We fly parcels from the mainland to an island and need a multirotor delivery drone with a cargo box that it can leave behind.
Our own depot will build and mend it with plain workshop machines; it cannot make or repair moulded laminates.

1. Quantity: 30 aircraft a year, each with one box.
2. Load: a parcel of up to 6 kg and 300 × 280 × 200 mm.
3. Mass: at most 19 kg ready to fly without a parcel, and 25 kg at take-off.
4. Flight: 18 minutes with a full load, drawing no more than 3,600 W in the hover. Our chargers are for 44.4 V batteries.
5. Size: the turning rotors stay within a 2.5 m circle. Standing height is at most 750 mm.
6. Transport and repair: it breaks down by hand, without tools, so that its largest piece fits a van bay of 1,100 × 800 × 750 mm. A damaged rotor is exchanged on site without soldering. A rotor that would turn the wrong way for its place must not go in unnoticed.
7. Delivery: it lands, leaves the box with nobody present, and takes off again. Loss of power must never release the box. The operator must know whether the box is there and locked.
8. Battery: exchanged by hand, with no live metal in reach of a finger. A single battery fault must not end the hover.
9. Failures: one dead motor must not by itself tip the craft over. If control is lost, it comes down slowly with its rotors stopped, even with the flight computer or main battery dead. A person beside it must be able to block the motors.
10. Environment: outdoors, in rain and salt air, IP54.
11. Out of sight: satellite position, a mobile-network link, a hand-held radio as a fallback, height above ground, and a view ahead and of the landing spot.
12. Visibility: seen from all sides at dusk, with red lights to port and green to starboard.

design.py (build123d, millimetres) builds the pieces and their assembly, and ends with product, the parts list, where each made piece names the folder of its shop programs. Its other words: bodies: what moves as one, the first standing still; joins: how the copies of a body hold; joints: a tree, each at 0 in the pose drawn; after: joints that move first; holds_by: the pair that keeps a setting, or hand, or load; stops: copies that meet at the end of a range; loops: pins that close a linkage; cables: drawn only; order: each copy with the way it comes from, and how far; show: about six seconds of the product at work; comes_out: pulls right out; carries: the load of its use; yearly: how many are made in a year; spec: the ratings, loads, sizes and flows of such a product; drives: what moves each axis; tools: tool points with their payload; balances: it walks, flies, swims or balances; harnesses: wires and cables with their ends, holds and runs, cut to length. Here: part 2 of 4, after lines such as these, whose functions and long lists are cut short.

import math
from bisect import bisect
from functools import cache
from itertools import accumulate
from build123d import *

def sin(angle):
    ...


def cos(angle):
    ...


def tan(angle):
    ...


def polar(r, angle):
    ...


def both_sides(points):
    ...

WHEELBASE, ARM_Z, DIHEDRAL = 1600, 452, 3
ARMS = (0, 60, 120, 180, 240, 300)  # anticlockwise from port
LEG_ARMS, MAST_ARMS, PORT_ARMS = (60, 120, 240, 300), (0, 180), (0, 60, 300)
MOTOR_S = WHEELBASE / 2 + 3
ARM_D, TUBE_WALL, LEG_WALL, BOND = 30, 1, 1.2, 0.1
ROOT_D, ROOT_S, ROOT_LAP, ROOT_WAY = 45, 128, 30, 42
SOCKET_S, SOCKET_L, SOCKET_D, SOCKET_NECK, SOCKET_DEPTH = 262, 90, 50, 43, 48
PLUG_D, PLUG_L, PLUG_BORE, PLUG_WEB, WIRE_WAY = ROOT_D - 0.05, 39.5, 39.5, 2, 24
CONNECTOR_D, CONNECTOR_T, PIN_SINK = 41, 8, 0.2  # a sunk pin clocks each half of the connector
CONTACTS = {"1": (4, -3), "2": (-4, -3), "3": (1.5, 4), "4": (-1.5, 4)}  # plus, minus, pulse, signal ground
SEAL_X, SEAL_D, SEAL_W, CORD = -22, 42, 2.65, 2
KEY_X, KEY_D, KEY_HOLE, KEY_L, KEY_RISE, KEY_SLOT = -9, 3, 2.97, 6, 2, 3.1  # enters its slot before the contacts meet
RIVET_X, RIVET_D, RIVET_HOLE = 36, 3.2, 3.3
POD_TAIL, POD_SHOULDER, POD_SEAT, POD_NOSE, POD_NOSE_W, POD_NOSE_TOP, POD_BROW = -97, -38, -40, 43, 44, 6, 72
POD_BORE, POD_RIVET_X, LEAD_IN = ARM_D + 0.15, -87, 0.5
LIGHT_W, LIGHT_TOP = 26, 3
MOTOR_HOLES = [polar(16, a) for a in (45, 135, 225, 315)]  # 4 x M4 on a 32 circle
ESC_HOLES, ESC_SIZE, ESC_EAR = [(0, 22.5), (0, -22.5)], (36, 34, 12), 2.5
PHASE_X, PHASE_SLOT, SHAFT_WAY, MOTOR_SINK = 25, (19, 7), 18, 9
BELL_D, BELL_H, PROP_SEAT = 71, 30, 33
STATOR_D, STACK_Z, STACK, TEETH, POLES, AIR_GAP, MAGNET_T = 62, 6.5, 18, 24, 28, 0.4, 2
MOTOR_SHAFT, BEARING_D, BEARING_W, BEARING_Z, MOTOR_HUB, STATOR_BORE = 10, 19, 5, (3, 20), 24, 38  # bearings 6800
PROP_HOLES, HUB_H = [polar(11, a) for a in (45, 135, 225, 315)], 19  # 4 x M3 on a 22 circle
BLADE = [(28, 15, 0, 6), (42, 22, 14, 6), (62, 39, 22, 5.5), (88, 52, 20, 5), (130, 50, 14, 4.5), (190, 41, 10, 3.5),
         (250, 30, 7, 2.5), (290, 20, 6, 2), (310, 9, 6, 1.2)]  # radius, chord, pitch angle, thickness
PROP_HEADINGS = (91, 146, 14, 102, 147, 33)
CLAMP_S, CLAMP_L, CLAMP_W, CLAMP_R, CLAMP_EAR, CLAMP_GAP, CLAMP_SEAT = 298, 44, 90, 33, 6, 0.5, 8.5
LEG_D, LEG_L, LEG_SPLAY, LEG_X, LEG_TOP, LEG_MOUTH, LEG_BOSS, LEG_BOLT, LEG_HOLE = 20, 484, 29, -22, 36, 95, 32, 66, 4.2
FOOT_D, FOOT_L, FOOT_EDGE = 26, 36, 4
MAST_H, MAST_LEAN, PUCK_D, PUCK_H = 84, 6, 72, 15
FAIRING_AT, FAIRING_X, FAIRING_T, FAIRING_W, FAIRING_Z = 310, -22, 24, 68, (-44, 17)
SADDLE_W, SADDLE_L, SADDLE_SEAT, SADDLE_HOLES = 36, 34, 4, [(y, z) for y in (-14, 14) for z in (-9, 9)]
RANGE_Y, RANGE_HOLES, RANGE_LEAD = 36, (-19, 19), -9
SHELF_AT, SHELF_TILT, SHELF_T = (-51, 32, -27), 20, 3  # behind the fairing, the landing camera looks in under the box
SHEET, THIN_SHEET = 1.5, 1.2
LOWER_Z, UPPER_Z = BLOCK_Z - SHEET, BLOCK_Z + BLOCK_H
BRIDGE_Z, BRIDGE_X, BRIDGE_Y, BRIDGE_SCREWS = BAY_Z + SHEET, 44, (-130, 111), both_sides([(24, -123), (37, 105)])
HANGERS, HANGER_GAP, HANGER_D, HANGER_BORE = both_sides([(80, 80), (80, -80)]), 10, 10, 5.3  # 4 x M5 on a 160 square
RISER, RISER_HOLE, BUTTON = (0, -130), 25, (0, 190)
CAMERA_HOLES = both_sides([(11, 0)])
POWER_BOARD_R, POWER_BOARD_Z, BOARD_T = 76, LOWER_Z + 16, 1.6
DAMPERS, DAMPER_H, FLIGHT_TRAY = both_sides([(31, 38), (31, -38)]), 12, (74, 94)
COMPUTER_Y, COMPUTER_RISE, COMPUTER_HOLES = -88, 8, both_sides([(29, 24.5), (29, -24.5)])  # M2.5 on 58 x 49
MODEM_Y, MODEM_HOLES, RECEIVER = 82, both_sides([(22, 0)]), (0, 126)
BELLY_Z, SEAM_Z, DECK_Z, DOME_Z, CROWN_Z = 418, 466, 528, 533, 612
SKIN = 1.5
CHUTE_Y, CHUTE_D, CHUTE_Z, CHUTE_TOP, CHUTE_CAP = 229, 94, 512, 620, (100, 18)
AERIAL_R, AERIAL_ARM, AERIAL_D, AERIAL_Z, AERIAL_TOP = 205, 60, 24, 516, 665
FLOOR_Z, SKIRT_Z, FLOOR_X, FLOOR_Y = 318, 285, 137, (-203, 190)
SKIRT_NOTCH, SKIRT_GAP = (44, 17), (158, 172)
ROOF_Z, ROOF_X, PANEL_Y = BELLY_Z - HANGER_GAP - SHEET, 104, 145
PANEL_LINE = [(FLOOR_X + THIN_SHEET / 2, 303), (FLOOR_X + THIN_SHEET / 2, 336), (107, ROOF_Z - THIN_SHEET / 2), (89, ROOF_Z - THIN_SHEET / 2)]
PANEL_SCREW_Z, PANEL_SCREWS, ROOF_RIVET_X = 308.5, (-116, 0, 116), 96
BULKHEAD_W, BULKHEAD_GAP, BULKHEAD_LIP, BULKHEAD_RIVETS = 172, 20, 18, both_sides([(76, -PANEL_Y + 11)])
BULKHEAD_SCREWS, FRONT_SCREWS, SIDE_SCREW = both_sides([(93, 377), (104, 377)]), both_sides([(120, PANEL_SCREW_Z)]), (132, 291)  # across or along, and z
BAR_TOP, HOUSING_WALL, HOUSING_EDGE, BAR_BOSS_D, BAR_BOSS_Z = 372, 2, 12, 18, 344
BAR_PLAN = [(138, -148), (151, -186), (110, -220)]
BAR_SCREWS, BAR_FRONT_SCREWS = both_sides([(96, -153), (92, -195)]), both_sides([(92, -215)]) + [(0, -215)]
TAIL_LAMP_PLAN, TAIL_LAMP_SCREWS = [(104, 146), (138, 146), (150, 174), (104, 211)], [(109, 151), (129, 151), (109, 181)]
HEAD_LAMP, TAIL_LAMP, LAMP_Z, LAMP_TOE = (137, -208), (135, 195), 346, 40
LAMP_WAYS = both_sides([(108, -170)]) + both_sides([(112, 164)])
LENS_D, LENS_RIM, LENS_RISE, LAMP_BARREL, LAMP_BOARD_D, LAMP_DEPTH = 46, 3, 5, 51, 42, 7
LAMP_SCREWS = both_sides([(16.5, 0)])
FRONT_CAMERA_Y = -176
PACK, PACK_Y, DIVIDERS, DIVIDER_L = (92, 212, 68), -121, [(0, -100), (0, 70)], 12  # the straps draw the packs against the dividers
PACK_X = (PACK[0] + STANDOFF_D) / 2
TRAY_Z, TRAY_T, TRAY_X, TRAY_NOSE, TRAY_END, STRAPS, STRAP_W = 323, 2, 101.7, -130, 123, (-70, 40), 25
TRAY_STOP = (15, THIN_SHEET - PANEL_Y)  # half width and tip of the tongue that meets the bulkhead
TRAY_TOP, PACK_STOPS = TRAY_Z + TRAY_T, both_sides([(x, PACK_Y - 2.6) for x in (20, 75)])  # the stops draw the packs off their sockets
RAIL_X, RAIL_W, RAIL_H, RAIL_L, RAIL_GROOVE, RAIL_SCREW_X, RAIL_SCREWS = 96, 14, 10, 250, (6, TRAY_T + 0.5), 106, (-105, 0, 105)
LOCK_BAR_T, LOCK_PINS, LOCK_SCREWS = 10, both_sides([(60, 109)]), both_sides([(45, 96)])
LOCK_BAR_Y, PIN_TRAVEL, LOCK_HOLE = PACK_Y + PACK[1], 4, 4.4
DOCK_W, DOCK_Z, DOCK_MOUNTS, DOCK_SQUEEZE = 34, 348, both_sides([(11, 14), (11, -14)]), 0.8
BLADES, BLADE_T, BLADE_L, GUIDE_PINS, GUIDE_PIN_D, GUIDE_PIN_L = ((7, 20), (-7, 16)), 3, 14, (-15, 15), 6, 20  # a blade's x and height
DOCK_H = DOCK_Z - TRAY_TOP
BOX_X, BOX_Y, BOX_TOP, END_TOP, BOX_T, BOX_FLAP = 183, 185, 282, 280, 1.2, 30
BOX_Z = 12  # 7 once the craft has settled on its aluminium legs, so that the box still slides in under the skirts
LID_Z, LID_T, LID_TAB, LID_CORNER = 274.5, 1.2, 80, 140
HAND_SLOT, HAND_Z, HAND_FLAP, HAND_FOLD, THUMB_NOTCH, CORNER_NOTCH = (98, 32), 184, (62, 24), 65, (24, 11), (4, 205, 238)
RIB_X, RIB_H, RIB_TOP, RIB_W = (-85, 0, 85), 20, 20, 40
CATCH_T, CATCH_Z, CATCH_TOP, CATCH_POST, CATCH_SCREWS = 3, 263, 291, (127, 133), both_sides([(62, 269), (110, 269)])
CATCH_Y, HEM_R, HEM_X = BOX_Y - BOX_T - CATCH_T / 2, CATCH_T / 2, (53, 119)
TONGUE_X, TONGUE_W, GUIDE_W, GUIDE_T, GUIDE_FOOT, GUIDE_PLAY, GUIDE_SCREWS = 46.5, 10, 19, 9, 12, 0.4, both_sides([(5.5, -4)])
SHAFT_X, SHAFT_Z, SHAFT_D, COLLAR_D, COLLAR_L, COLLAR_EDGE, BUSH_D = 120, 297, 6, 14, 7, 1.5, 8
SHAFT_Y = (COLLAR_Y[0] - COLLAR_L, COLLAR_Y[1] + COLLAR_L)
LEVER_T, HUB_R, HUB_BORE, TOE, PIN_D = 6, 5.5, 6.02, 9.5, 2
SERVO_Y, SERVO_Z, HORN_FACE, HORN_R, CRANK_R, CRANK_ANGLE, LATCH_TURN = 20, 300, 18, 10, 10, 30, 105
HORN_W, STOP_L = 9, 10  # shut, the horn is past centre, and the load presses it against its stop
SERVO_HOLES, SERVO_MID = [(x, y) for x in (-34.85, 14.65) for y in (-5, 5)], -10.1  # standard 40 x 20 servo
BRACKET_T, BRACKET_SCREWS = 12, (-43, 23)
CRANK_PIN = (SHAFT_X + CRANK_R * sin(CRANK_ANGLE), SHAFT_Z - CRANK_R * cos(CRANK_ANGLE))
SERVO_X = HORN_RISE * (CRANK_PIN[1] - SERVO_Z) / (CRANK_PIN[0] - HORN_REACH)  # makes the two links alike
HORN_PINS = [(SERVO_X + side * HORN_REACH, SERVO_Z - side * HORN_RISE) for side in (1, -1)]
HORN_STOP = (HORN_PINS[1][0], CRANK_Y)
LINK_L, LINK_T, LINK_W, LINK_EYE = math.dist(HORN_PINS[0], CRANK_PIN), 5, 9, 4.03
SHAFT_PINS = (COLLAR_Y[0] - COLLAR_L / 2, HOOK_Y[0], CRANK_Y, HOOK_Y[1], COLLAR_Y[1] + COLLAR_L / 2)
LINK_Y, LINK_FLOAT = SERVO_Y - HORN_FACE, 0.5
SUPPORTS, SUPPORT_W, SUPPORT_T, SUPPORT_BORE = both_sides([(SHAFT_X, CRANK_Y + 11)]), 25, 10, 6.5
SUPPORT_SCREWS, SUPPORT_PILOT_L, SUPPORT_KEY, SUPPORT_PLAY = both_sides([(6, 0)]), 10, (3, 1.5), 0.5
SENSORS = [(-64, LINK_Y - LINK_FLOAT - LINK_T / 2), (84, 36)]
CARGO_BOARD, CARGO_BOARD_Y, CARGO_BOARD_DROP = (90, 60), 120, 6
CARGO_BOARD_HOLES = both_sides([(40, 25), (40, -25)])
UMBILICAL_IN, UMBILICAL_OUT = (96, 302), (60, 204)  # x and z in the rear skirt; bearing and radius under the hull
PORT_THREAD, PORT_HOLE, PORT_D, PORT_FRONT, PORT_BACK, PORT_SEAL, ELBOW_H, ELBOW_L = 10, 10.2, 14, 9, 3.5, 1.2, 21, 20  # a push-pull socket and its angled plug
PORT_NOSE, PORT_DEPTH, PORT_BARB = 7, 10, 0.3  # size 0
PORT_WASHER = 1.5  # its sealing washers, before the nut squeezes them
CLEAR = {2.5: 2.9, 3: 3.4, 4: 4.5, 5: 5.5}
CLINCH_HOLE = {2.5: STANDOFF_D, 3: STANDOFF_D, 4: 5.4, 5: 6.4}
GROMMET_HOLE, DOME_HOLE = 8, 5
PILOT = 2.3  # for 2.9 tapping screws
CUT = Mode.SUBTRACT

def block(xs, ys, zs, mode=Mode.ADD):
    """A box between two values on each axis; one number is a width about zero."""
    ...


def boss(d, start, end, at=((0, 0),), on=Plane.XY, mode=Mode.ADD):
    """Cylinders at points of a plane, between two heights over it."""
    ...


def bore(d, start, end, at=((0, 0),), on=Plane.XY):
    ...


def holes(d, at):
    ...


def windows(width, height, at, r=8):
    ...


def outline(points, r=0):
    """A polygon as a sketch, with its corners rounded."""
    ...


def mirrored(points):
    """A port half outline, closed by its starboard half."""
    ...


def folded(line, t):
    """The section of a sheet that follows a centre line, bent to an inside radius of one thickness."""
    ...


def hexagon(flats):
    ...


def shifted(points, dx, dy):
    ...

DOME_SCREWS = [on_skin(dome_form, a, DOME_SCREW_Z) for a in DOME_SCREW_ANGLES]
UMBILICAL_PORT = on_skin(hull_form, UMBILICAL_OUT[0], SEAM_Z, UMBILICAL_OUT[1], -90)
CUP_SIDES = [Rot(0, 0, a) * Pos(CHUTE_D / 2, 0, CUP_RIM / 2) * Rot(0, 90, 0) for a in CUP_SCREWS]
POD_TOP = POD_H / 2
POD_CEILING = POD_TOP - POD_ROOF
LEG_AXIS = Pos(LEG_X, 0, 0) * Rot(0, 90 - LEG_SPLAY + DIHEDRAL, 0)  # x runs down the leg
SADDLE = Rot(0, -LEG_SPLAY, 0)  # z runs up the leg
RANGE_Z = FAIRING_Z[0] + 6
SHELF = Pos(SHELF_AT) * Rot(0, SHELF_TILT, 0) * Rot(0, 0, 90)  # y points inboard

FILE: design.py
@cache
def make_rangefinder_fairing():
    low, high = FAIRING_Z
    with BuildPart() as fairing:
        with BuildSketch(Plane.YZ.offset(FAIRING_X)):
            with BuildLine():
                Polyline((10, high), (4, high), (4, low), (FAIRING_W, low), (FAIRING_W, low + 10))
                ThreePointArc((FAIRING_W, low + 10), (43, -2), (10, high))
            make_face()
        extrude(amount=FAIRING_T / 2, both=True)
        fillet([e for e in fairing.edges().filter_by(Axis.X, reverse=True) if e.center().Y > 5 and e.center().Z > low + 1], 4)
        with Locations(SADDLE * Pos(-CLAMP_GAP, 0, 0)):
            Box(20, SADDLE_W, SADDLE_L, align=(Align.MAX, Align.CENTER, Align.CENTER))
        bore(LEG_D, -60, 60, on=Plane(SADDLE))
        bore(PILOT, 0, -11, SADDLE_HOLES, Plane(SADDLE * Plane.YZ.location))
        with Locations((FAIRING_X, RANGE_Y, RANGE_Z)):
            block(16, 48, (-6, 0), CUT)
            block(16, 31, (0, 11), CUT)
            bore(PILOT, 0, 9, [(0, y) for y in RANGE_HOLES])
            bore(9, 0, 60, on=Plane((0, RANGE_LEAD + 1, 8), z_dir=(0, -sin(18), cos(18))))
        with Locations(SHELF):
            block(32, (-20, 12), (-SHELF_T, 0))
            bore(14.5, -SHELF_T, 0)
            block(14.5, (0, 12), (-SHELF_T, 0), CUT)
            bore(CLEAR[3], -SHELF_T, 0, CAMERA_HOLES)
    return fairing.part


# ================================================================ module

FLOOR_UNDER = FLOOR_Z - SHEET
RAIL_HOLES = both_sides([(RAIL_SCREW_X, y) for y in RAIL_SCREWS])
BRACKET_HOLES = [(x, SERVO_Y + BRACKET_T / 2) for x in BRACKET_SCREWS]
SUPPORT_HOLES = [hole for support in SUPPORTS for hole in shifted(SUPPORT_SCREWS, *support)]
GUIDE_HOLES = both_sides([(TONGUE_X + x, end * (CATCH_Y + y)) for end in (1, -1) for x, y in GUIDE_SCREWS])
ROOF_RIVETS = both_sides([(ROOF_RIVET_X, y) for y in PANEL_SCREWS]) + BULKHEAD_RIVETS


def deck_floor():
    """The flat of the cargo deck, between its four bends."""
    with BuildSketch() as floor:
        add(outline(mirrored([(FLOOR_X - 2 * SHEET, FLOOR_Y[0] + 2 * SHEET), (FLOOR_X - 2 * SHEET, FLOOR_Y[1] - 2 * SHEET)])))
        holes(CLEAR[3], RAIL_HOLES + BRACKET_HOLES + SUPPORT_HOLES + GUIDE_HOLES + SENSORS + [HORN_STOP] + BAR_SCREWS + both_sides(TAIL_LAMP_SCREWS))
        holes(RIVET_HOLE, BULKHEAD_RIVETS)
        holes(CLINCH_HOLE[3], shifted(CARGO_BOARD_HOLES, 0, CARGO_BOARD_Y))
        holes(LOCK_HOLE, LOCK_PINS)
        holes(GROMMET_HOLE, LAMP_WAYS)
        windows(SUPPORT_KEY[0] + SUPPORT_PLAY, SUPPORT_T + SUPPORT_PLAY, SUPPORTS, 0.5)
        windows(80, 92, both_sides([(50, -70)]))
        windows(40, 46, both_sides([(71, 76)]))
        windows(80, 38, [(0, 62)])
        windows(64, 34, [(0, -172)])
    return floor.sketch


def skirt_cuts():
    """Sight notches and nut holes of a side skirt, as y and height."""
    with BuildSketch() as cuts:
        add(outline([(-SKIRT_NOTCH[0] / 2, 0), (SKIRT_NOTCH[0] / 2, 0), (0, SKIRT_NOTCH[1])]))
        add(outline([(SKIRT_GAP[0], 0), (SKIRT_GAP[1], 0), (SKIRT_GAP[1], 22), (SKIRT_GAP[0], 22)]))
        with Locations(*shifted([SIDE_SCREW, *[(y, PANEL_SCREW_Z) for y in PANEL_SCREWS]], 0, -SKIRT_Z)):
            Circle(CLINCH_HOLE[3] / 2)
    return cuts.sketch


@cache
def make_cargo_deck():
    t, high = SHEET, FLOOR_Z - SKIRT_Z
    (front, rear), x = FLOOR_Y, FLOOR_X
    with BuildPart() as deck:
        extrude(Pos(0, 0, high - t) * deck_floor(), t)
        for side in (1, -1):
            skirt = folded([(side * (x - 3 * t), high - t / 2), (side * (x - t / 2), high - t / 2), (side * (x - t / 2), 0)], t)
            extrude(Plane.XZ.offset(-rear + 3 * t) * skirt, rear - front - 6 * t)
        for y, side in ((front, -1), (rear, 1)):
            skirt = folded([(y - side * 3 * t, high - t / 2), (y - side * t / 2, high - t / 2), (y - side * t / 2, 0)], t)
            extrude(Plane.YZ * skirt, x - 3 * t, both=True)
        extrude(Plane.YZ * skirt_cuts(), x, both=True, mode=CUT)
        bore(BUSH_D, -rear, -front, both_sides([(SHAFT_X, SHAFT_Z - SKIRT_Z)]), Plane.XZ)
        bore(GROMMET_HOLE, -rear, 0, [(UMBILICAL_IN[0], UMBILICAL_IN[1] - SKIRT_Z)], Plane.XZ)
        bore(CLINCH_HOLE[3], 0, -front, shifted(FRONT_SCREWS, 0, -SKIRT_Z), Plane.XZ)
    return deck.part


@cache
def make_side_panel():
    with BuildPart() as panel:
        extrude(Plane.XZ * folded(shifted(PANEL_LINE, 0, -FLOOR_Z), THIN_SHEET), PANEL_Y, both=True)
        bore(CLEAR[3], FLOOR_X - 1, FLOOR_X + 3, [(y, PANEL_SCREW_Z - FLOOR_Z) for y in PANEL_SCREWS], Plane.YZ)
        bore(RIVET_HOLE, 0, ROOF_Z - FLOOR_Z, [(ROOF_RIVET_X, y) for y in PANEL_SCREWS])
    return panel.part


@cache
def make_module_roof():
    with BuildPart() as roof:
        with BuildSketch():
            RectangleRounded(2 * ROOF_X, 2 * PANEL_Y + 8, 6)
            holes(CLEAR[5], HANGERS)
            holes(RIVET_HOLE, ROOF_RIVETS)
            holes(RISER_HOLE, [RISER])
            windows(140, 126, [(0, 0)])
            windows(130, 36, [(0, 114)])
        extrude(amount=SHEET)
    return roof.part


BULKHEAD_H = ROOF_Z - FLOOR_Z


def bulkhead_wall():
    """The upright flat of the bulkhead, as x and height over the deck."""
    low, high, x = 2 * THIN_SHEET, BULKHEAD_H - 2 * THIN_SHEET, BULKHEAD_W / 2
    with BuildSketch() as wall:
        add(outline(mirrored([(x, low), (x, low + 1), (FLOOR_X - 1, low + 1), (FLOOR_X - 1, 18), (106, high - 1), (x, high - 1), (x, high),
                              (BULKHEAD_GAP, high), (BULKHEAD_GAP, high - 3)])))
        holes(CLEAR[3], both_sides(shifted(DOCK_MOUNTS, PACK_X, DOCK_Z - FLOOR_Z)))
        holes(CLINCH_HOLE[3], shifted(BULKHEAD_SCREWS, 0, -FLOOR_Z))
    return wall.sketch


@cache
def make_bulkhead():
    t = THIN_SHEET
    with BuildPart() as bulkhead:
        extrude(Plane.XZ * bulkhead_wall(), -t)
        for z, way in ((0, 1), (BULKHEAD_H, -1)):
            extrude(Plane.YZ * folded([(BULKHEAD_LIP, z + way * t / 2), (t / 2, z + way * t / 2), (t / 2, z + way * 3 * t)], t), BULKHEAD_W / 2, both=True)
        block(2 * BULKHEAD_GAP, 60, (BULKHEAD_H - 2 * t - 3, BULKHEAD_H), CUT)
        bore(RIVET_HOLE, 0, BULKHEAD_H, shifted(BULKHEAD_RIVETS, 0, PANEL_Y))
    return bulkhead.part


def lamp_place(x, y):
    """The mouth of a corner lamp, with z along its beam."""
    beam = Vector(math.copysign(sin(LAMP_TOE), x), math.copysign(cos(LAMP_TOE), y))
    return Plane((x, y, LAMP_Z), x_dir=Vector(0, 0, 1).cross(beam), z_dir=beam).location


LAMPS = [lamp_place(x, y) for x, y in both_sides([HEAD_LAMP]) + both_sides([TAIL_LAMP])]
BAR_Z = FLOOR_Z + THIN_SHEET


def lamp_housing(plan, z, lamps, screws):
    """A hood that is open below, with a barrel for each lamp and a boss for each screw."""
    high, mouths = BAR_TOP - z, [Plane(Pos(0, 0, -z) * lamp) for lamp in lamps]

    def hood(wall):
        with BuildPart() as solid:
            with BuildSketch():
                add(outline(plan))
                if wall:
                    offset(amount=-wall, kind=Kind.INTERSECTION)
            extrude(amount=high - wall)
            fillet([e for e in solid.edges().group_by(Axis.Z)[-1] if abs(e.center().Y) > PANEL_Y + 8 and abs((e % 0).X) > 0.1], HOUSING_EDGE - wall)
        return solid.part

    with BuildPart() as housing:
        add(hood(0))
        add(hood(HOUSING_WALL), mode=CUT)
        with Locations(*screws):
            block(8, 8, (0, 13))
        bore(PILOT, 0, 10, screws)
        for mouth in mouths:
            boss(LAMP_BARREL, -LAMP_DEPTH - 2.5, 0, on=mouth)
            bore(LENS_D + 0.3, -2, 0, on=mouth)
            bore(LAMP_BOARD_D + 0.6, -LAMP_DEPTH, 0, on=mouth)
            bore(LAMP_BOARD_D - 5, -2 * LAMP_DEPTH, 0, on=mouth)
            boss(7, -2 * LAMP_DEPTH, -LAMP_DEPTH, LAMP_SCREWS, mouth)
            bore(PILOT, -2 * LAMP_DEPTH, -LAMP_DEPTH, LAMP_SCREWS, mouth)
    return housing.part


@cache
def make_lamp_bar():
    with BuildPart() as bar:
        add(lamp_housing(mirrored(BAR_PLAN), BAR_Z, LAMPS[:2], BAR_SCREWS + BAR_FRONT_SCREWS))
        for x, y in BAR_FRONT_SCREWS[:2]:  # ribs to the bosses behind
            block((x - 2, x + 2), (y + 4, BAR_SCREWS[1][1] - 4), (0, 13))
        bore(CLEAR[3], 20, BAR_TOP - BAR_Z, shifted(CAMERA_HOLES, 0, FRONT_CAMERA_Y))
        with Locations(Pos(0, BAR_PLAN[-1][1] - 0.5, BAR_BOSS_Z - BAR_Z) * Rot(90, 0, 0)):
            Cone(BAR_BOSS_D / 2, BAR_BOSS_D / 2 - 1, 1)
    return bar.part


@cache
def make_lamp_bar_floor():
    with BuildPart() as floor:
        with BuildSketch():
            add(outline(mirrored([BAR_PLAN[0], *shifted(BAR_PLAN[1:], 1, -3)]), 3))
            holes(CLEAR[3], BAR_SCREWS + BAR_FRONT_SCREWS)
            holes(GROMMET_HOLE + 5, LAMP_WAYS[:2])
            windows(150, 34, [(0, -172)])
        extrude(amount=THIN_SHEET)
    return floor.part


@cache
def make_port_lamp_pod():
    with BuildPart() as pod:
        add(lamp_housing(TAIL_LAMP_PLAN, FLOOR_Z, LAMPS[2:3], TAIL_LAMP_SCREWS))
        extrude(outline(shifted([(0.5, -2), (9.3, -7.6), (0.5, -18)], *TAIL_LAMP_PLAN[-1])), BAR_TOP - FLOOR_Z - 8)
        with Locations(TAIL_LAMP_PLAN[-1]):  # the sharp corner is filled and blunted
            block(3, 2, (0, BAR_TOP - FLOOR_Z), CUT)
    return pod.part


@cache
def make_starboard_lamp_pod():
    with BuildPart() as pod:
        add(make_port_lamp_pod())
        mirror(about=Plane.YZ, mode=Mode.REPLACE)
    return pod.part


@cache
def make_lamp_lens():
    with BuildPart() as lens:
        with BuildSketch(Plane.XZ):
            with BuildLine():
                Polyline((0, LENS_RIM + LENS_RISE), (0, 0), (LENS_D / 2, 0), (LENS_D / 2, LENS_RIM))
                TangentArc((0, LENS_RIM + LENS_RISE), (LENS_D / 2, LENS_RIM), tangent=(1, 0))
            make_face()
        revolve(axis=Axis.Z)
    return lens.part


@cache
def make_lamp_board():
    with BuildPart() as board:
        boss(LAMP_BOARD_D, 0, BOARD_T)
        bore(3.2, 0, BOARD_T, LAMP_SCREWS)
    return board.part


@cache
def make_cargo_board():
    with BuildPart() as board:
        with BuildSketch():
            RectangleRounded(*CARGO_BOARD, 3)
            holes(3.2, CARGO_BOARD_HOLES)
        extrude(amount=BOARD_T)
    return board.part


# ================================================================ battery slide

PACKS_X = PACK_X + PACK[0] / 2


@cache
def make_battery_rail():
    with BuildPart() as rail:
        block((0, RAIL_W), RAIL_L, (0, RAIL_H))
        block((0, RAIL_GROOVE[0]), RAIL_L, (TRAY_Z - FLOOR_Z, TRAY_Z - FLOOR_Z + RAIL_GROOVE[1]), CUT)
        bore(PILOT, 0, RAIL_H, [(RAIL_SCREW_X - RAIL_X, y) for y in RAIL_SCREWS])
    return rail.part


@cache
def make_battery_tray():
    with BuildPart() as tray:
        with BuildSketch():
            add(outline(mirrored([TRAY_STOP, (TRAY_STOP[0], TRAY_NOSE), (TRAY_X - 3, TRAY_NOSE), (TRAY_X, TRAY_NOSE + 12), (TRAY_X, TRAY_END),
                                  (50, TRAY_END), (42, TRAY_END + 38)]), 3))
            holes(CLEAR[3], LOCK_SCREWS)
            holes(CLINCH_HOLE[3], PACK_STOPS + DIVIDERS)
            holes(9, LOCK_PINS)
            windows(3, STRAP_W + 2, both_sides([(PACKS_X + 1.5, y) for y in STRAPS]), 1)
            windows(66, 76, both_sides([(PACK_X, sum(STRAPS) / 2)]))
            windows(66, 24, both_sides([(PACK_X, STRAPS[0] - 29), (PACK_X, STRAPS[1] + 29)]))
            windows(66, 22, [(0, TRAY_END + 17)])  # finger pull
        extrude(amount=TRAY_T)
    return tray.part


@cache
def make_lock_bar():
    (x, y), _ = pins = shifted(LOCK_PINS, 0, -LOCK_BAR_Y)
    with BuildPart() as bar:
        extrude(outline(mirrored([(x + 8, 0), (x + 8, y + 8), (x - 8, y + 8), (x - 8, 10)]), 4), LOCK_BAR_T)
        bore(8, 0, LOCK_BAR_T, pins)  # M8 x 1
        bore(3, 0, LOCK_BAR_T, shifted(LOCK_SCREWS, 0, -LOCK_BAR_Y))
    return bar.part


# ================================================================ latch


@cache
def make_hook_shaft():
    with BuildPart() as shaft:
        boss(SHAFT_D, -SHAFT_Y[0], -SHAFT_Y[1], on=Plane.XZ)
        bore(PIN_D, -SHAFT_D, SHAFT_D, [(0, y) for y in SHAFT_PINS])
    return shaft.part


SUPPORT_H = FLOOR_UNDER - SHAFT_Z


@cache
def make_shaft_support():
    """Its key lies in a slot of the deck."""
    with BuildPart() as support:
        block(SUPPORT_W, SUPPORT_T, (-HUB_R, SUPPORT_H))
        block(SUPPORT_KEY[0], SUPPORT_T, (SUPPORT_H, SUPPORT_H + SUPPORT_KEY[1]))
        bore(SUPPORT_BORE, -SUPPORT_T, SUPPORT_T, on=Plane.XZ)
        chamfer(support.edges().filter_by(GeomType.CIRCLE), LEAD_IN)
        bore(PILOT, SUPPORT_H - SUPPORT_PILOT_L, SUPPORT_H, SUPPORT_SCREWS)
    return support.part


@cache
def make_shaft_collar():
    with BuildPart() as collar:
        boss(COLLAR_D, -COLLAR_L / 2, COLLAR_L / 2)
        chamfer(collar.edges().sort_by(Axis.Z)[-1], COLLAR_EDGE)
        bore(HUB_BORE, -COLLAR_L, COLLAR_L)
        bore(PIN_D, -COLLAR_D, COLLAR_D, on=Plane.YZ)
    return collar.part


def hook_profile():
    """The toe bears right under the shaft, so that the load hardly turns it; its tip falls away, so that the horn can pass centre."""
    throat, tip = (TOE - HUB_R) / 2, (6, -TOE - 0.4)
    with BuildSketch() as profile:
        with BuildLine():
            ThreePointArc((0, -HUB_R), (HUB_R, 0), polar(HUB_R, 145))
            FilletPolyline(polar(HUB_R, 145), (-9.5, -4), (-9.5, -10), (-5, -14), (3, -14), (6, -12), tip, radius=2)
            Polyline(tip, (0.5, -TOE), (-1, -TOE))
            ThreePointArc((-1, -TOE), (-1 - throat, throat - TOE), (-1, -HUB_R))
            Line((-1, -HUB_R), (0, -HUB_R))
        make_face()
    return profile.sketch


CRANK_EYE = polar(CRANK_R, CRANK_ANGLE - 90)


def crank_profile():
    with BuildSketch() as profile:
        SlotCenterPoint((CRANK_EYE[0] * 0.42, CRANK_EYE[1] * 0.42), (0, 0), 2 * HUB_R)
    return profile.sketch


def lever(profile):
    extrude(profile, LEVER_T / 2, both=True)
    bore(HUB_BORE, -LEVER_T, LEVER_T)
    bore(PIN_D, -12, 12, on=Plane.YZ)


@cache
def make_hook():
    with BuildPart() as hook:
        lever(hook_profile())
    return hook.part


@cache
def make_crank():
    with BuildPart() as crank:
        lever(crank_profile())
        bore(3, -LEVER_T, LEVER_T, [CRANK_EYE])
    return crank.part


@cache
def make_latch_link():
    with BuildPart() as link:
        with BuildSketch():
            SlotCenterPoint((LINK_L / 2, 0), (0, 0), LINK_W)
            holes(LINK_EYE, [(0, 0), (LINK_L, 0)])
        extrude(amount=LINK_T)
    return link.part


@cache
def make_servo_bracket():
    top = FLOOR_UNDER - SERVO_Z
    with BuildPart() as bracket:
        with BuildSketch():
            add(outline(shifted(mirrored([(30, -14), (38, 4), (38, top)]), SERVO_MID, 0), 1))
            windows(41, 20.6, [(SERVO_MID, 0)], 0.5)
            holes(PILOT, SERVO_HOLES)
        extrude(amount=-BRACKET_T)
        bore(PILOT, -top, 10 - top, [(x, -BRACKET_T / 2) for x in BRACKET_SCREWS], Plane.XZ)
    return bracket.part


# ================================================================ box

BOX_H, END_H, LID_H = BOX_TOP - BOX_Z, END_TOP - BOX_Z, LID_Z - BOX_Z
FLAP_SPAN, FLAP_X = (8, LID_H - 7), BOX_X - 1.5 * BOX_T - 0.1
HEM_H = END_H - BOX_T - HEM_R  # the centre of the hem's fold
HEM_LEG = BOX_Z + HEM_H - CATCH_Z
HAND_H = HAND_Z - BOX_Z + HAND_SLOT[1] / 2  # where the hand slot's flap begins to bend


def band(xs, zs):
    """A rectangle on each side of the middle."""
    return [outline([(side * x, z) for x, z in zip((*xs, *xs[::-1]), sorted(2 * zs))]) for side in (1, -1)]


def wall_cuts(end):
    """Openings of a box wall, as width and height: room for the lid's tab, and a hand slot, low corners and room for the hems, or notches."""
    over = BOX_H + 20
    with BuildSketch() as cuts:
        add(outline(mirrored([(LID_TAB / 2 + 1, z) for z in ((LID_H, over) if end else (LID_H - 1, LID_H + LID_T))])))
        if end:
            with Locations((0, HAND_Z - BOX_Z)):
                SlotOverall(*HAND_SLOT)
            add(band((LID_CORNER, BOX_X), (LID_H, over)))
            add(band((HEM_X[0] - BOX_T, HEM_X[1] + BOX_T), (HEM_H, over)))
        else:
            add(outline([(-THUMB_NOTCH[0] / 2, LID_H), (THUMB_NOTCH[0] / 2, LID_H), (0, LID_H - THUMB_NOTCH[1])]))
            add(band((BOX_Y - 2 * BOX_T - CORNER_NOTCH[0], BOX_Y), [z - BOX_Z for z in CORNER_NOTCH[1:]]))
    return cuts.sketch


def hem_section():
    with BuildSketch() as hem:
        with Locations((CATCH_Y, HEM_H)):
            Circle(HEM_R + BOX_T)
            Circle(HEM_R, mode=CUT)
            Rectangle(10, 5, align=(Align.CENTER, Align.MAX), mode=CUT)
        with Locations((CATCH_Y - HEM_R, HEM_H)):
            Rectangle(BOX_T, HEM_LEG, align=Align.MAX)
    return hem.sketch


def hand_flap_section():
    y, setback = BOX_Y - BOX_T / 2, 1.5 * BOX_T * tan(HAND_FOLD / 2)
    drop, reach = polar(HAND_FLAP[1] + setback, HAND_FOLD)
    return folded([(y, HAND_H + 2), (y, HAND_H - setback), (y - reach, HAND_H - setback - drop)], BOX_T)


@cache
def make_box():
    """Folded from one blank; the end walls' flaps are welded inside the side walls."""
    t = BOX_T
    trough = lambda half, high: folded([(t / 2 - half, high), (t / 2 - half, t / 2), (half - t / 2, t / 2), (half - t / 2, high)], t)
    with BuildPart() as box:
        extrude(Plane.YZ * trough(BOX_Y, END_H), FLAP_X - 2.5 * t, both=True)
        extrude(Plane.XZ * wall_cuts(True), BOX_Y, both=True, mode=CUT)
        for end in (Rot(), Rot(0, 0, 180)):
            extrude(end * (Plane.YZ * hand_flap_section()), HAND_FLAP[0] / 2, both=True)
            for x in (HEM_X[0], -HEM_X[1]):
                extrude(end * (Plane.YZ.offset(x) * hem_section()), HEM_X[1] - HEM_X[0])
        bore(CLEAR[3], -CATCH_Y, CATCH_Y, shifted(CATCH_SCREWS, 0, -BOX_Z), Plane.XZ)
        extrude(Plane.XZ * trough(BOX_X, BOX_H), BOX_Y - 2 * t, both=True)
        for x in (BOX_X, -BOX_X):
            extrude(Plane.YZ.offset(x) * wall_cuts(False), t, both=True, mode=CUT)
        for sx, sy in both_sides([(1, 1), (1, -1)]):
            flap = folded([(sx * x, sy * y) for x, y in ((FLAP_X - 4 * t, BOX_Y - t / 2), (FLAP_X, BOX_Y - t / 2), (FLAP_X, BOX_Y - BOX_FLAP))], t)
            extrude(Pos(0, 0, FLAP_SPAN[0]) * flap, FLAP_SPAN[1] - FLAP_SPAN[0])
    return box.part


RIB_L = 2 * (BOX_Y - 2.5 * BOX_T)
RIB_LINE = mirrored([(-RIB_W / 2, BOX_T / 2), (-RIB_TOP / 2, BOX_T / 2), (-RIB_TOP / 2, RIB_H - BOX_T / 2)])


@cache
def make_floor_rib():
    """A hat section, welded to the floor, which carries the parcel to the end walls."""
    with BuildPart() as rib:
        extrude(Plane.XZ * folded(RIB_LINE, BOX_T), RIB_L / 2, both=True)
    return rib.part


@cache
def make_box_lid():
    """It lies in the end walls' notches. To open, spring a side wall off its tab at the thumb notch."""
    x, y = BOX_X - BOX_T - 0.5, CATCH_Y - HEM_R - BOX_T - 0.5
    with BuildPart() as lid:
        with BuildSketch():
            Rectangle(2 * x, 2 * y)
            RectangleRounded(2 * BOX_X + 2, LID_TAB, 2)
            RectangleRounded(LID_TAB, 2 * BOX_Y + 2, 2)
            add(band((LID_CORNER + 1, x), (-BOX_Y, BOX_Y)))
        extrude(amount=LID_T)
    return lid.part


@cache
def make_catch_rail():
    """Slid up into the hems of an end wall. A finger at each end lies on a hook's toe, and two tongues enter the guides."""
    (inner, outer), edge, toe = CATCH_POST, BOX_Z + HEM_H, SHAFT_Z - TOE
    near, far = TONGUE_X - TONGUE_W / 2, TONGUE_X + TONGUE_W / 2
    finger = [(outer, CATCH_Z), (outer, CATCH_TOP), (SHAFT_X - 0.5, CATCH_TOP), (SHAFT_X - 0.5, toe), (inner, toe), (inner, edge)]
    tongue = [(far, edge), (far, CATCH_TOP - 2), (far - 2, CATCH_TOP), (near + 2, CATCH_TOP), (near, CATCH_TOP - 2), (near, LID_Z - 0.5)]
    with BuildPart() as rail:
        extrude(outline(shifted(mirrored(finger + tongue), 0, -CATCH_Z), 0.5), CATCH_T)
        bore(3, 0, CATCH_T, shifted(CATCH_SCREWS, 0, -CATCH_Z))
    return rail.part


@cache
def make_box_guide():
    high, slot = FLOOR_UNDER - SKIRT_Z, (TONGUE_W + 2 * GUIDE_PLAY, CATCH_T + 2 * GUIDE_PLAY)
    with BuildPart() as guide:
        extrude(Plane.YZ * outline([(-GUIDE_T / 2, 0), (GUIDE_T / 2, 0), (GUIDE_T / 2, high), (-GUIDE_FOOT, high)]), GUIDE_W / 2, both=True)
        block(*slot, (0, CATCH_TOP + GUIDE_PLAY - SKIRT_Z), CUT)
        chamfer(guide.faces().sort_by(Axis.Z)[0].inner_wires()[0].edges(), 1.8)
        bore(PILOT, high - 10, high, GUIDE_SCREWS)
    return guide.part


# ================================================================ bought units

MAGNET_R = STATOR_D / 2 + AIR_GAP


@cache
def make_motor_base():
    top = BEARING_Z[1] + BEARING_W
    with BuildPart() as base:
        boss(40, 0, STACK_Z)
        with BuildSketch(Plane.XY.offset(STACK_Z)):  # spokes that carry the stator
            with PolarLocations(STATOR_BORE / 4, 6):
                Rectangle(STATOR_BORE / 2 + 1, 2)
            Circle(STATOR_BORE / 2, mode=Mode.INTERSECT)
        extrude(amount=STACK)
        boss(MOTOR_HUB, 0, top)
        bore(BEARING_D - 2, 0, top)
        bore(BEARING_D, 0, BEARING_Z[0] + BEARING_W)
        bore(BEARING_D, BEARING_Z[1], top)
        bore(4, 0, 6, MOTOR_HOLES)
    return base.part


@cache
def make_motor_stator():
    with BuildPart() as stator:
        with BuildSketch(Plane.XY.offset(STACK_Z)):
            Circle(STATOR_D / 2)
            Circle(STATOR_D / 2 - 1.2, mode=CUT)
            with PolarLocations(STATOR_D / 2, TEETH, 180 / TEETH):
                Rectangle(4, 1.6, mode=CUT)
            Circle(21)
            with PolarLocations(25.2, TEETH):
                Rectangle(10, 2.4)
            Circle(STATOR_BORE / 2, mode=CUT)
        extrude(amount=STACK)
    return stator.part


@cache
def make_motor_windings():
    with BuildPart() as windings:
        with Locations((0, 0, STACK_Z + STACK / 2)):
            with PolarLocations(25.5, TEETH):
                Box(7.4, 5.2, STACK + 4)
                Box(7.4, 2.4, STACK, mode=CUT)
        boss(54, 3, STACK_Z - 1.5)
        bore(46, 3, STACK_Z - 1.5)
        block((PHASE_X - 3, PHASE_X + 3), 15, (0.5, 4))
    return windings.part


@cache
def make_motor_magnets():
    with BuildPart() as magnets:
        with BuildSketch(Plane.XY.offset(STACK_Z)):
            Circle(MAGNET_R + MAGNET_T)
            Circle(MAGNET_R, mode=CUT)
            with PolarLocations(MAGNET_R, POLES):
                Rectangle(3, 1.2, mode=CUT)
        extrude(amount=STACK)
    return magnets.part


@cache
def make_motor_bell():
    r, inner, shaft, top = BELL_D / 2, MAGNET_R + MAGNET_T, MOTOR_SHAFT / 2, BEARING_Z[1] + BEARING_W
    with BuildPart() as bell:
        revolve(Plane.XZ * outline([(0, 0.8), (shaft, 0.8), (shaft, 1.9), (shaft - 0.2, 1.9), (shaft - 0.2, BEARING_Z[0]), (shaft, BEARING_Z[0]), (shaft, top),
                                    (6.3, top), (6.3, top + 0.6), (15, top + 0.6), (17, 27.5), (inner, 27.5), (inner, 1.2), (r, 1.2), (r, BELL_H - 1.5),
                                    (r - 1.5, BELL_H), (17, BELL_H), (15, PROP_SEAT), (0, PROP_SEAT)]), Axis.Z)
        for k in range(8):  # windows between the spokes
            extrude(Rot(0, 0, 45 * k) * Pos(0, 0, 27) * outline([(19, -4), (30, -8), (30, 8), (19, 4)], 2), 4, mode=CUT)
        with Locations((0, 0, 26.4)):  # fan slots round the rim
            with PolarLocations(r - 1, 16):
                Box(5, 8, 2, mode=CUT)
        bore(3, PROP_SEAT - 7, PROP_SEAT, PROP_HOLES)
    return bell.part


@cache
def make_ring(outside, inside, height):
    """A bearing ring, circlip, washer or spacer."""
    with BuildPart() as ring:
        boss(outside, 0, height)
        bore(inside, 0, height)
    return ring.part

@cache
def make_propeller(hand):
    """Two blades bolted between hub plates; hand 1 turns anticlockwise seen from above."""
    with BuildPart() as blade:
        for r, chord, pitch, thick in BLADE:
            with BuildSketch(Plane.YZ.offset(r)):
                with BuildLine(Pos(hand * 0.4 * chord * cos(pitch), 14.5 - thick / 2) * Rot(0, 0, hand * pitch)):
                    foil = lambda *points: [(-hand * u * chord, v * thick) for u, v in points]
                    Spline(*foil((1, 0.06), (0.65, 0.42), (0.28, 0.55), (0.06, 0.3), (0, 0), (0.06, -0.28), (0.28, -0.42), (0.65, -0.26), (1, -0.06)))
                    Line(*foil((1, -0.06), (1, 0.06)))
                make_face()
        loft()
    bolts = both_sides([(22, 0)])
    with BuildPart() as propeller:
        boss(30, 0, HUB_H)
        for z in (3, HUB_H - 4):
            with BuildSketch(Plane.XY.offset(z)):
                SlotOverall(66, 22)
            extrude(amount=4)
        boss(19, 7, HUB_H - 4, bolts)
        boss(8, HUB_H, HUB_H + 3, bolts)
        with PolarLocations(0, 2):
            add(blade.part)
        bore(3.2, 0, HUB_H, PROP_HOLES)
    return propeller.part


ESC_PADS = (6, -4)  # x of the two faces that its leads leave, and their height


@cache
def make_speed_controller():
    length, width, high = ESC_SIZE
    with BuildPart() as esc:
        block(length, width, (POD_CEILING - high, POD_CEILING))
        fillet(esc.edges().filter_by(Axis.Z), 3)
        block(10, 54, (POD_CEILING - ESC_EAR, POD_CEILING))
        block(2 * ESC_PADS[0], width, (ESC_PADS[1] - 5, POD_CEILING - high))
        bore(CLEAR[3], 0, POD_CEILING, ESC_HOLES)
    return esc.part


@cache
def make_light_body():
    with BuildPart() as body:
        block((POD_NOSE - 10, POD_NOSE), LIGHT_W - 0.2, (-POD_TOP, LIGHT_TOP))
    return body.part


@cache
def make_light_lens():
    with BuildPart() as lens:
        block((POD_NOSE, POD_NOSE + 5), LIGHT_W + 2, (LIGHT_TOP - 13, LIGHT_TOP))
        fillet(lens.edges().group_by(Axis.X)[-1], 3)
    return lens.part


def connector_half(d, seat, start, end, mode):
    """A disc with a keyway for the pin in its seat's wall, and four contacts with a lead-in."""
    pins = list(CONTACTS.values())
    with BuildPart() as half:
        boss(d, 0, CONNECTOR_T, on=Plane.YZ)
        block((0, CONNECTOR_T), KEY_D + 0.05, (seat / 2 - KEY_L - 2 * PIN_SINK, d), CUT)
        boss(5, start, end, pins[:2], Plane.YZ, mode)
        boss(1.5, start, end, pins[2:], Plane.YZ, mode)
        chamfer([e for e in half.edges().filter_by(GeomType.CIRCLE) if e.radius < 3 and abs(e.arc_center.X - end) < 0.1], LEAD_IN)
    return half.part


@cache
def make_arm_receptacle():
    return connector_half(ROOT_D - BOND, SOCKET_D, 1.5, CONNECTOR_T, CUT)


@cache
def make_arm_plug():
    return connector_half(CONNECTOR_D - BOND, PLUG_D, 0, -6, Mode.ADD)


@cache
def make_o_ring(inside, cord=CORD):
    with BuildPart() as ring:
        Torus((inside + cord) / 2, cord / 2)
    return ring.part


@cache
def make_foot(sole):
    with BuildPart() as foot:
        boss(FOOT_D, sole - FOOT_L, sole, on=Plane.YZ)
        fillet(foot.edges().sort_by(Axis.X)[-1], FOOT_EDGE)
        chamfer(foot.edges().sort_by(Axis.X)[0], 1)
        bore(LEG_D, -FOOT_L, 0, on=Plane.YZ)
    return foot.part


@cache
def make_gnss_receiver():
    with BuildPart() as puck:
        boss(PUCK_D, 0, PUCK_H - 4)
        fillet(puck.edges().filter_by(GeomType.CIRCLE), 3)
        with BuildSketch(Plane.XZ):
            with BuildLine():
                Polyline((0, PUCK_H), (0, 5), (PUCK_D / 2 - 3, 5), (PUCK_D / 2 - 3, PUCK_H - 4))
                TangentArc((0, PUCK_H), (PUCK_D / 2 - 3, PUCK_H - 4), tangent=(1, 0))
            make_face()
        revolve(axis=Axis.Z)
        block((PUCK_D / 2 - 5, PUCK_D / 2), 9, (4, 7), CUT)  # service port
    return puck.part


@cache
def make_cellular_aerial():
    high = AERIAL_TOP - AERIAL_Z
    with BuildPart() as aerial:
        boss(AERIAL_D, 0, high)
        boss(AERIAL_D + 2, high - 21, high)
        fillet(aerial.edges().sort_by(Axis.Z)[-1], 2)
        boss(16, -8, 0)
    return aerial.part


CANISTER_H, CANISTER_BASE = CHUTE_TOP - CHUTE_Z - 2, 12
CHUTE_SOCKET = (0, -8)


@cache
def make_parachute_canister():
    """Its base holds the trigger, its cell and the gas generator."""
    with BuildPart() as canister:
        boss(CHUTE_D, 0, CANISTER_H)
        bore(CHUTE_D - 3, CANISTER_BASE, CANISTER_H)
        for side in CUP_SIDES:
            bore(3, -7, 1, on=Plane(side))
        with Locations(CHUTE_SOCKET):
            block(5.4, 4.4, (0, 3.2), CUT)  # JST GH 3
    return canister.part


@cache
def make_parachute_canopy():
    with BuildPart() as canopy:
        boss(CHUTE_D - 3, CANISTER_BASE, CANISTER_H - 2)
        fillet(canopy.edges().filter_by(GeomType.CIRCLE), 10)
    return canopy.part


@cache
def make_parachute_cap():
    with BuildPart() as cap:
        boss(CHUTE_CAP[0], CANISTER_H + 2 - CHUTE_CAP[1], CANISTER_H + 2)
        fillet(cap.edges().sort_by(Axis.Z)[-1], 2)
        bore(CHUTE_D, 0, CANISTER_H)
    return cap.part


# JST GH sockets on top of the avionics: the height of their mouths, and x, y and pins of each.
SOCKETS = {
    "Flight controller": (16, {"outputs": (17, 0, 12), "power A": (17, 19, 6), "gnss port": (17, -18, 4), "range": (17, -34, 4),
                               "power B": (-17, 0, 6), "gnss starboard": (-17, -18, 4), "computer": (-17, -34, 3), "stop": (-17, 19, 4), "radio": (-17, 35, 3)}),
    "Companion computer": (8, {"power": (-38, 10, 4), "flight": (-20, 18, 3), "modem": (38, 10, 4), "front": (14, -18, 4), "down": (-14, -18, 4)}),
    "Cellular modem": (14, {"usb": (26, 0, 4)}),
    "Radio receiver": (9, {"out": (-14, 0, 3)}),
}


def sockets(unit):
    top, ports = SOCKETS[unit]
    for x, y, pins in ports.values():
        with Locations((x, y)):
            block(6.4, 1.25 * pins + 4, (1, top))
            block(4.4, 1.25 * pins + 1.6, (top - 3.2, top), CUT)


@cache
def make_flight_controller():
    with BuildPart() as unit:
        block(46, 88, (0, 15))
        block(22, 38, (15, 30))  # isolated inertial sensors
        fillet(unit.edges().filter_by(Axis.Z), 3)
        sockets("Flight controller")
    return unit.part


@cache
def make_companion_computer():
    with BuildPart() as unit:
        block(85, 56, (0, BOARD_T))
        fillet(unit.edges().filter_by(Axis.Z), 3)
        block(40, 22, (BOARD_T, 6))
        with GridLocations(5, 0, 8, 1):  # heat sink
            block(1.5, 22, (6, 13))
        bore(2.7, 0, BOARD_T, COMPUTER_HOLES)
        sockets("Companion computer")
    return unit.part


@cache
def make_cellular_modem():
    with BuildPart() as unit:
        block(62, 42, (0, 13))
        fillet(unit.edges().filter_by(Axis.Z), 3)
        sockets("Cellular modem")
        bore(3, 0, 6, MODEM_HOLES)
    return unit.part


@cache
def make_radio_receiver():
    with BuildPart() as unit:
        block(40, 22, (0, 8))
        fillet(unit.edges().filter_by(Axis.Z), 2)
        sockets("Radio receiver")
    return unit.part


@cache
def make_landing_camera():
    with BuildPart() as camera:
        block(30, 24, (0, 14))
        boss(14, -15, 0)
        bore(3, 0, 6, CAMERA_HOLES)
    return camera.part


@cache
def make_front_camera():
    with BuildPart() as camera:
        block(50, 36, (0, 32))
        fillet(camera.edges().filter_by(Axis.Y).group_by(Axis.Z)[-1], 8)
        boss(20, 18, 26, [(0, 17)], Plane.XZ)
        bore(14, 24, 26, [(0, 17)], Plane.XZ)
        bore(3, 0, 6, CAMERA_HOLES)
    return camera.part


@cache
def make_rangefinder():
    with BuildPart() as unit:
        block(15, 30, (-5, 10))
        block(15, 46, (-2.5, 0))
        bore(CLEAR[3], -3, 0, [(0, y) for y in RANGE_HOLES])
        bore(10, -5, -4, [(0, -7), (0, 7)])
        with Locations((0, RANGE_LEAD)):
            block(6.6, 4.4, (6.8, 10), CUT)  # JST GH 4
    return unit.part


@cache
def make_safety_button():
    with BuildPart() as button:
        boss(15, 0, 1.5)
        boss(8, 1.5, 2.5)
        boss(12, -18, 0)
    return button.part


@cache
def make_umbilical_socket():
    """Fitted from inside the hull, with its leads on."""
    with BuildPart() as socket:
        extrude(hexagon(PORT_D), -PORT_BACK)
        boss(PORT_THREAD, 0, PORT_FRONT)
        floor = PORT_FRONT - PORT_DEPTH
        bore(PORT_NOSE, floor - 0.5, PORT_FRONT)
        bore(PORT_NOSE + 2 * PORT_BARB, floor, floor + 1.5)  # takes the plug's barbs
    return socket.part


@cache
def make_umbilical_plug():
    """Its barbed fingers latch in the socket until the sleeve is pulled."""
    with BuildPart() as plug:
        boss(PORT_D - 2, 0, ELBOW_H)
        fillet(plug.edges().sort_by(Axis.Z)[-1], 1)
        boss(PORT_D, 0, 8)  # release sleeve
        r, tip = PORT_NOSE / 2, -PORT_DEPTH
        revolve(Plane.XZ * outline([(r - 0.4, 0), (r - 0.4, tip), (r, tip), (r + PORT_BARB, tip + 1.5), (r, tip + 1.5), (r, 0)]), Axis.Z)
        block(PORT_D, 1.5, (tip, 0), CUT)
        block(1.5, PORT_D, (tip, 0), CUT)
        boss(9, 0, ELBOW_L, [(0, ELBOW_H - 6)], Plane.YZ)
    return plug.part


def blades(play, mode):
    """Two guide pins enter first. Plus is the taller blade, so that a pack goes in one way only."""
    for x, high in BLADES:
        with Locations((x, 0, DOCK_H)):
            block(BLADE_T + 2 * play, (0, BLADE_L + 4 * play), high + 2 * play, mode)
    boss(GUIDE_PIN_D + play, 0, -GUIDE_PIN_L - 4 * play, [(0, DOCK_H + z) for z in GUIDE_PINS], Plane.XZ, mode)


@cache
def make_battery_pack():
    """Its live contacts lie deep in two narrow slots."""
    with BuildPart() as pack:
        block(PACK[0], (0, PACK[1]), (0, PACK[2]))
        fillet(pack.edges().filter_by(Axis.Y), 4)
        blades(0.2, CUT)
    return pack.part


MOUNT_H = DAMPER_H - DOCK_SQUEEZE
DOCK_L = PANEL_Y - THIN_SHEET + PACK_Y - MOUNT_H
DOCK_HOLES = shifted(DOCK_MOUNTS, 0, DOCK_H)


@cache
def make_battery_socket():
    with BuildPart() as dock:
        block(DOCK_W, (-DOCK_L, 0), (DOCK_H - 20, DOCK_H + 20))
        blades(0, Mode.ADD)
        chamfer(dock.edges().filter_by_position(Axis.Y, BLADE_L, BLADE_L + 0.1), 1)
        chamfer(dock.edges().group_by(Axis.Y)[-1], 2)
        bore(3, DOCK_L - 7, DOCK_L, DOCK_HOLES, Plane.XZ)
    return dock.part


@cache
def make_battery_strap():
    with BuildPart() as strap:
        with BuildSketch(Plane.XZ):
            with Locations((0, (PACK[2] + TRAY_T) / 2)):
                RectangleRounded(2 * PACKS_X + 2, PACK[2] + TRAY_T + 2, 1)
                Rectangle(2 * PACKS_X, PACK[2] + TRAY_T, mode=CUT)
        extrude(amount=STRAP_W / 2, both=True)
    return strap.part


@cache
def make_plunger_body():
    with BuildPart() as body:
        boss(8, -15, 0)
        extrude(hexagon(10), 5)
        bore(4.06, -15, 5)
    return body.part


@cache
def make_plunger_pin():
    with BuildPart() as pin:
        revolve(Plane.XZ * outline([(0, -19), (1.7, -19), (2, -18.7), (2, 5.3), (5.6, 5.3), (5.8, 11), (9, 15.5), (8.4, 19), (4, 22.3), (0, 22.3)]), Axis.Z)
    return pin.part


@cache
def make_servo_case():
    with BuildPart() as case:
        with Locations((SERVO_MID, 0)):
            block(40.4, 20, (-26.7, 10))
            block(54.5, 20, (0, 2.5))
        fillet(case.edges().filter_by(Axis.Z), 1)
        bore(4.4, 0, 2.5, SERVO_HOLES)
        boss(13, 10, 11.6)
        bore(6.3, 9.6, 11.6)
    return case.part


@cache
def make_servo_output():
    with BuildPart() as output:
        boss(5.9, 9.6, 15.4)  # 25-tooth spline
    return output.part


@cache
def make_servo_horn():
    with BuildPart() as horn:
        with BuildSketch(Plane.XY.offset(HORN_FACE)):
            SlotCenterToCenter(2 * HORN_R, HORN_W)
            holes(3, both_sides([(HORN_R, 0)]))
        extrude(amount=-6)
        bore(5.9, 12, 15.4)
        boss(5.4, HORN_FACE, HORN_FACE + 1.5)  # its screw
    return horn.part


@cache
def make_proximity_switch():
    with BuildPart() as switch:
        block(10, 20, (-14, 0))
        bore(3, -6, 0)
    return switch.part


def bobbin(high):
    revolve(Plane.XZ * outline([(0, 0), (4.5, 0), (4.5, 3), (3.5, high / 2), (4.5, high - 3), (4.5, high), (0, high)]), Axis.Z)
    bore(3, high - 5.2, high)


@cache
def make_damper():
    with BuildPart() as damper:
        bobbin(DAMPER_H)
        bore(3, 0, 5.2)
    return damper.part


@cache
def make_dock_mount():
    """As the locked tray squeezes it."""
    with BuildPart() as mount:
        bobbin(MOUNT_H)
        boss(3, -6, 0)
    return mount.part


@cache
def make_bush():
    with BuildPart() as bush:
        boss(12, 0, 1)
        boss(BUSH_D, -3, 0)
        bore(SHAFT_D + 0.06, -3, 1)
    return bush.part


@cache
def make_grommet(hole, inside):
    with BuildPart() as grommet:
        boss(hole + 4, 0, 1.5)
        boss(hole, -SHEET, 0)
        boss(hole + 4, -SHEET - 1.5, -SHEET)
        bore(inside, -4, 2)
    return grommet.part


# ================================================================ fasteners

KEY = {2.5: 1.5, 3: 2, 4: 2.5, 5: 3}


@cache
def make_button_screw(d, length):
    with BuildPart() as screw:
        revolve(Plane.XZ * outline([(0, -length), (d / 2, -length), (d / 2, 0), (0.95 * d, 0), (0.95 * d, 0.1 * d), (0.75 * d, 0.36 * d),
                                    (0.42 * d, 0.55 * d), (0, 0.55 * d)]), Axis.Z)
        extrude(Pos(0, 0, 0.2 * d) * hexagon(KEY[d]), d, mode=CUT)
    return screw.part


@cache
def make_cap_screw(d, length):
    with BuildPart() as screw:
        boss(d, -length, 0)
        boss(1.5 * d + 1, 0, d)
        extrude(Pos(0, 0, 0.45 * d) * hexagon(KEY[d] + 0.5), d, mode=CUT)
    return screw.part


@cache
def make_countersunk_screw(d, length):
    with BuildPart() as screw:
        revolve(Plane.XZ * outline([(0, -length), (d / 2, -length), (d / 2, -0.62 * d), (1.12 * d, 0), (0, 0)]), Axis.Z)
        extrude(hexagon(KEY[d]), -0.45 * d, mode=CUT)
    return screw.part


@cache
def make_tapping_screw(length=9.5):
    with BuildPart() as screw:
        revolve(Plane.XZ * outline([(0, -length), (0.3, -length), (1.45, 2.3 - length), (1.45, 0), (2.75, 0), (2.75, 1.4), (1.8, 2.4), (0, 2.4)]), Axis.Z)
        block(3, 0.7, (1.2, 3), CUT)
        block(0.7, 3, (1.2, 3), CUT)
    return screw.part


@cache
def make_shoulder_screw():
    with BuildPart() as screw:
        boss(3, -7, 0)
        boss(4, 0, 6)
        boss(7, 6, 9)
        extrude(Pos(0, 0, 7) * hexagon(2), 2, mode=CUT)
    return screw.part


@cache
def make_pin(d, start, end):
    with BuildPart() as pin:
        boss(d, start, end)
        chamfer(pin.edges().filter_by(GeomType.CIRCLE), d / 10)
    return pin.part


@cache
def make_nut(d, flats, high, collar=0):
    with BuildPart() as nut:
        extrude(hexagon(flats), high)
        if collar:
            boss(flats - 0.6, high, high + collar)
        bore(d, 0, high + collar)
    return nut.part


@cache
def make_hexagon_standoff():
    with BuildPart() as standoff:
        extrude(hexagon(7), 10)
        boss(4, -8, 0)
        bore(4, 2, 10)
    return standoff.part


@cache
def make_clinch_nut(d):
    with BuildPart() as nut:
        boss({3: 6.3, 4: 7.9, 5: 8.7}[d], 0, 1.5 if d == 3 else 2)
        boss(CLINCH_HOLE[d], -0.9, 0)
        bore(d, -1, 2)
    return nut.part


@cache
def make_insert(d, length):
    with BuildPart() as insert:
        boss(d + 1, -length, 0)
        bore(d, -length, 0)
    return insert.part


@cache
def make_blind_rivet(grip, closed=False):
    r = RIVET_D / 2
    with BuildPart() as rivet:
        revolve(Plane.XZ * outline([(1, 1.3), (2.2, 1.05), (3.35, 0.45), (3.35, 0), (r, 0), (r, -grip), (2.1, -grip), (2.3, -grip - 1.3),
                                    (1.7, -grip - 3.2), (1, -grip - 3.2)]), Axis.Z)
        if closed:
            boss(2, -grip - 3.2, -grip)
    return rivet.part


# ================================================================ places

FLIP, Z_TO_X = Rot(180, 0, 0), Rot(0, 90, 0)
AHEAD, ASTERN = Rot(90, 0, 0), Rot(-90, 0, 0)  # turn z toward the nose, the tail
HALF_TURN = Rot(0, 0, 180)


def arm(angle, station=0):
    """On an arm's centre line: x points outward, z up."""
    return Rot(0, 0, angle) * Pos(0, 0, ARM_Z) * Rot(0, -DIHEDRAL, 0) * Pos(station, 0, 0)


def leg(angle, down=0):
    return arm(angle, CLAMP_S) * LEG_AXIS * Pos(down, 0, 0)


def at(points, z, turn=Location()):
    return [Pos(x, y, z) * turn for x, y in points]


def each(frames, *places):
    return [frame * place for frame in frames for place in places]


def on_arms(station, angles=ARMS):
    return [arm(a, station) for a in angles]


def coded(station):
    """The coupling of a clockwise rotor's arm has its key below, so that no arm goes upright into a socket of the other hand."""
    return [place * Rot(180 * (k % 2), 0, 0) for k, place in enumerate(on_arms(station))]


def opposite(d, turn=AHEAD):
    """On both sides of a round piece."""
    return [side * turn * Pos(0, 0, d / 2) for side in (Location(), FLIP)]


def spot(place, x=0, y=0, z=0):
    return [round(v, 3) for v in (place * Pos(x, y, z)).position]


def way(place, x=0, y=0, z=1):
    return [round(v, 6) for v in (place * Pos(x, y, z)).position - place.position]


PODS = on_arms(MOTOR_S)
MOTORS = each(PODS, Pos(0, 0, POD_TOP))
PROPS = [motor * Pos(0, 0, PROP_SEAT) * Rot(0, 0, heading - a) for motor, heading, a in zip(MOTORS, PROP_HEADINGS, ARMS)]
BELLS = each(PROPS, Pos(0, 0, -PROP_SEAT))
CLAMPS = on_arms(CLAMP_S)
MASTS = [arm(0, CLAMP_S), arm(180, CLAMP_S) * HALF_TURN]
LEGS = [leg(a) for a in LEG_ARMS]
LEG_END = LEG_TOP + LEG_L
SOLE = (leg(0, LEG_END).position.Z - (FOOT_D / 2 - FOOT_EDGE) * sin(LEG_SPLAY) - FOOT_EDGE) / cos(LEG_SPLAY) + FOOT_EDGE
FAIRING = Pos(leg(300, FAIRING_AT).position) * Rot(0, 0, 300)
RANGEFINDER = FAIRING * Pos(FAIRING_X, RANGE_Y, RANGE_Z)
CHUTE = Pos(0, CHUTE_Y, CHUTE_Z)
AERIAL = Rot(0, 0, AERIAL_ARM) * Pos(AERIAL_R, 0, AERIAL_Z)
LUGS = [Plane((*spot(p)[:2], DECK_Z), x_dir=way(p, 1, 0, 0)).location for p in DOME_SCREWS]
FLIGHT_Z = BRIDGE_Z + DAMPER_H + SHEET
PACKS = at(both_sides([(PACK_X, PACK_Y)]), TRAY_TOP)
SIDES = [Location(), HALF_TURN]
SERVO = Pos(SERVO_X, SERVO_Y, SERVO_Z) * AHEAD
CARGO_Z = FLOOR_Z - CARGO_BOARD_DROP
LINK_PINS = [Pos(x, LINK_Y, z) * AHEAD for pins in zip(HORN_PINS, both_sides([CRANK_PIN])) for x, z in pins]
LANDING_CAMERA = FAIRING * SHELF
PORT = UMBILICAL_PORT * Pos(0, 0, -SKIN - PORT_WASHER)
ELBOW = PORT * Pos(0, 0, PORT_FRONT) * Rot(0, 0, 90)
DOCK_SEATS = each(PACKS, *[Pos(x, -DOCK_L, z) * AHEAD for x, z in DOCK_HOLES])
BULKHEAD_SEATS = [Pos(x, -PANEL_Y, z) * AHEAD for x, z in BULKHEAD_SCREWS]
SKIRT_SEATS = [Pos(x, FLOOR_Y[0], z) * AHEAD for x, z in FRONT_SCREWS] + [Pos(side * FLOOR_X, *SIDE_SCREW) * Rot(0, side * 90, 0) for side in (1, -1)]


def on_shafts(*ys):
    """On the hook shafts, port first: x points outboard and y up."""
    return [Pos(side * SHAFT_X, y, SHAFT_Z) * turn * AHEAD for side, turn in zip((1, -1), SIDES) for y in ys]


def shaft_ends(front, rear):
    """At both ends of both shafts, with z pointing out."""
    return [Pos(x, y, SHAFT_Z) * turn for x in (SHAFT_X, -SHAFT_X) for y, turn in ((front, AHEAD), (rear, ASTERN))]


AT = {
    "Lower plate": [Pos(0, 0, LOWER_Z)],
    "Upper plate": [Pos(0, 0, UPPER_Z)],
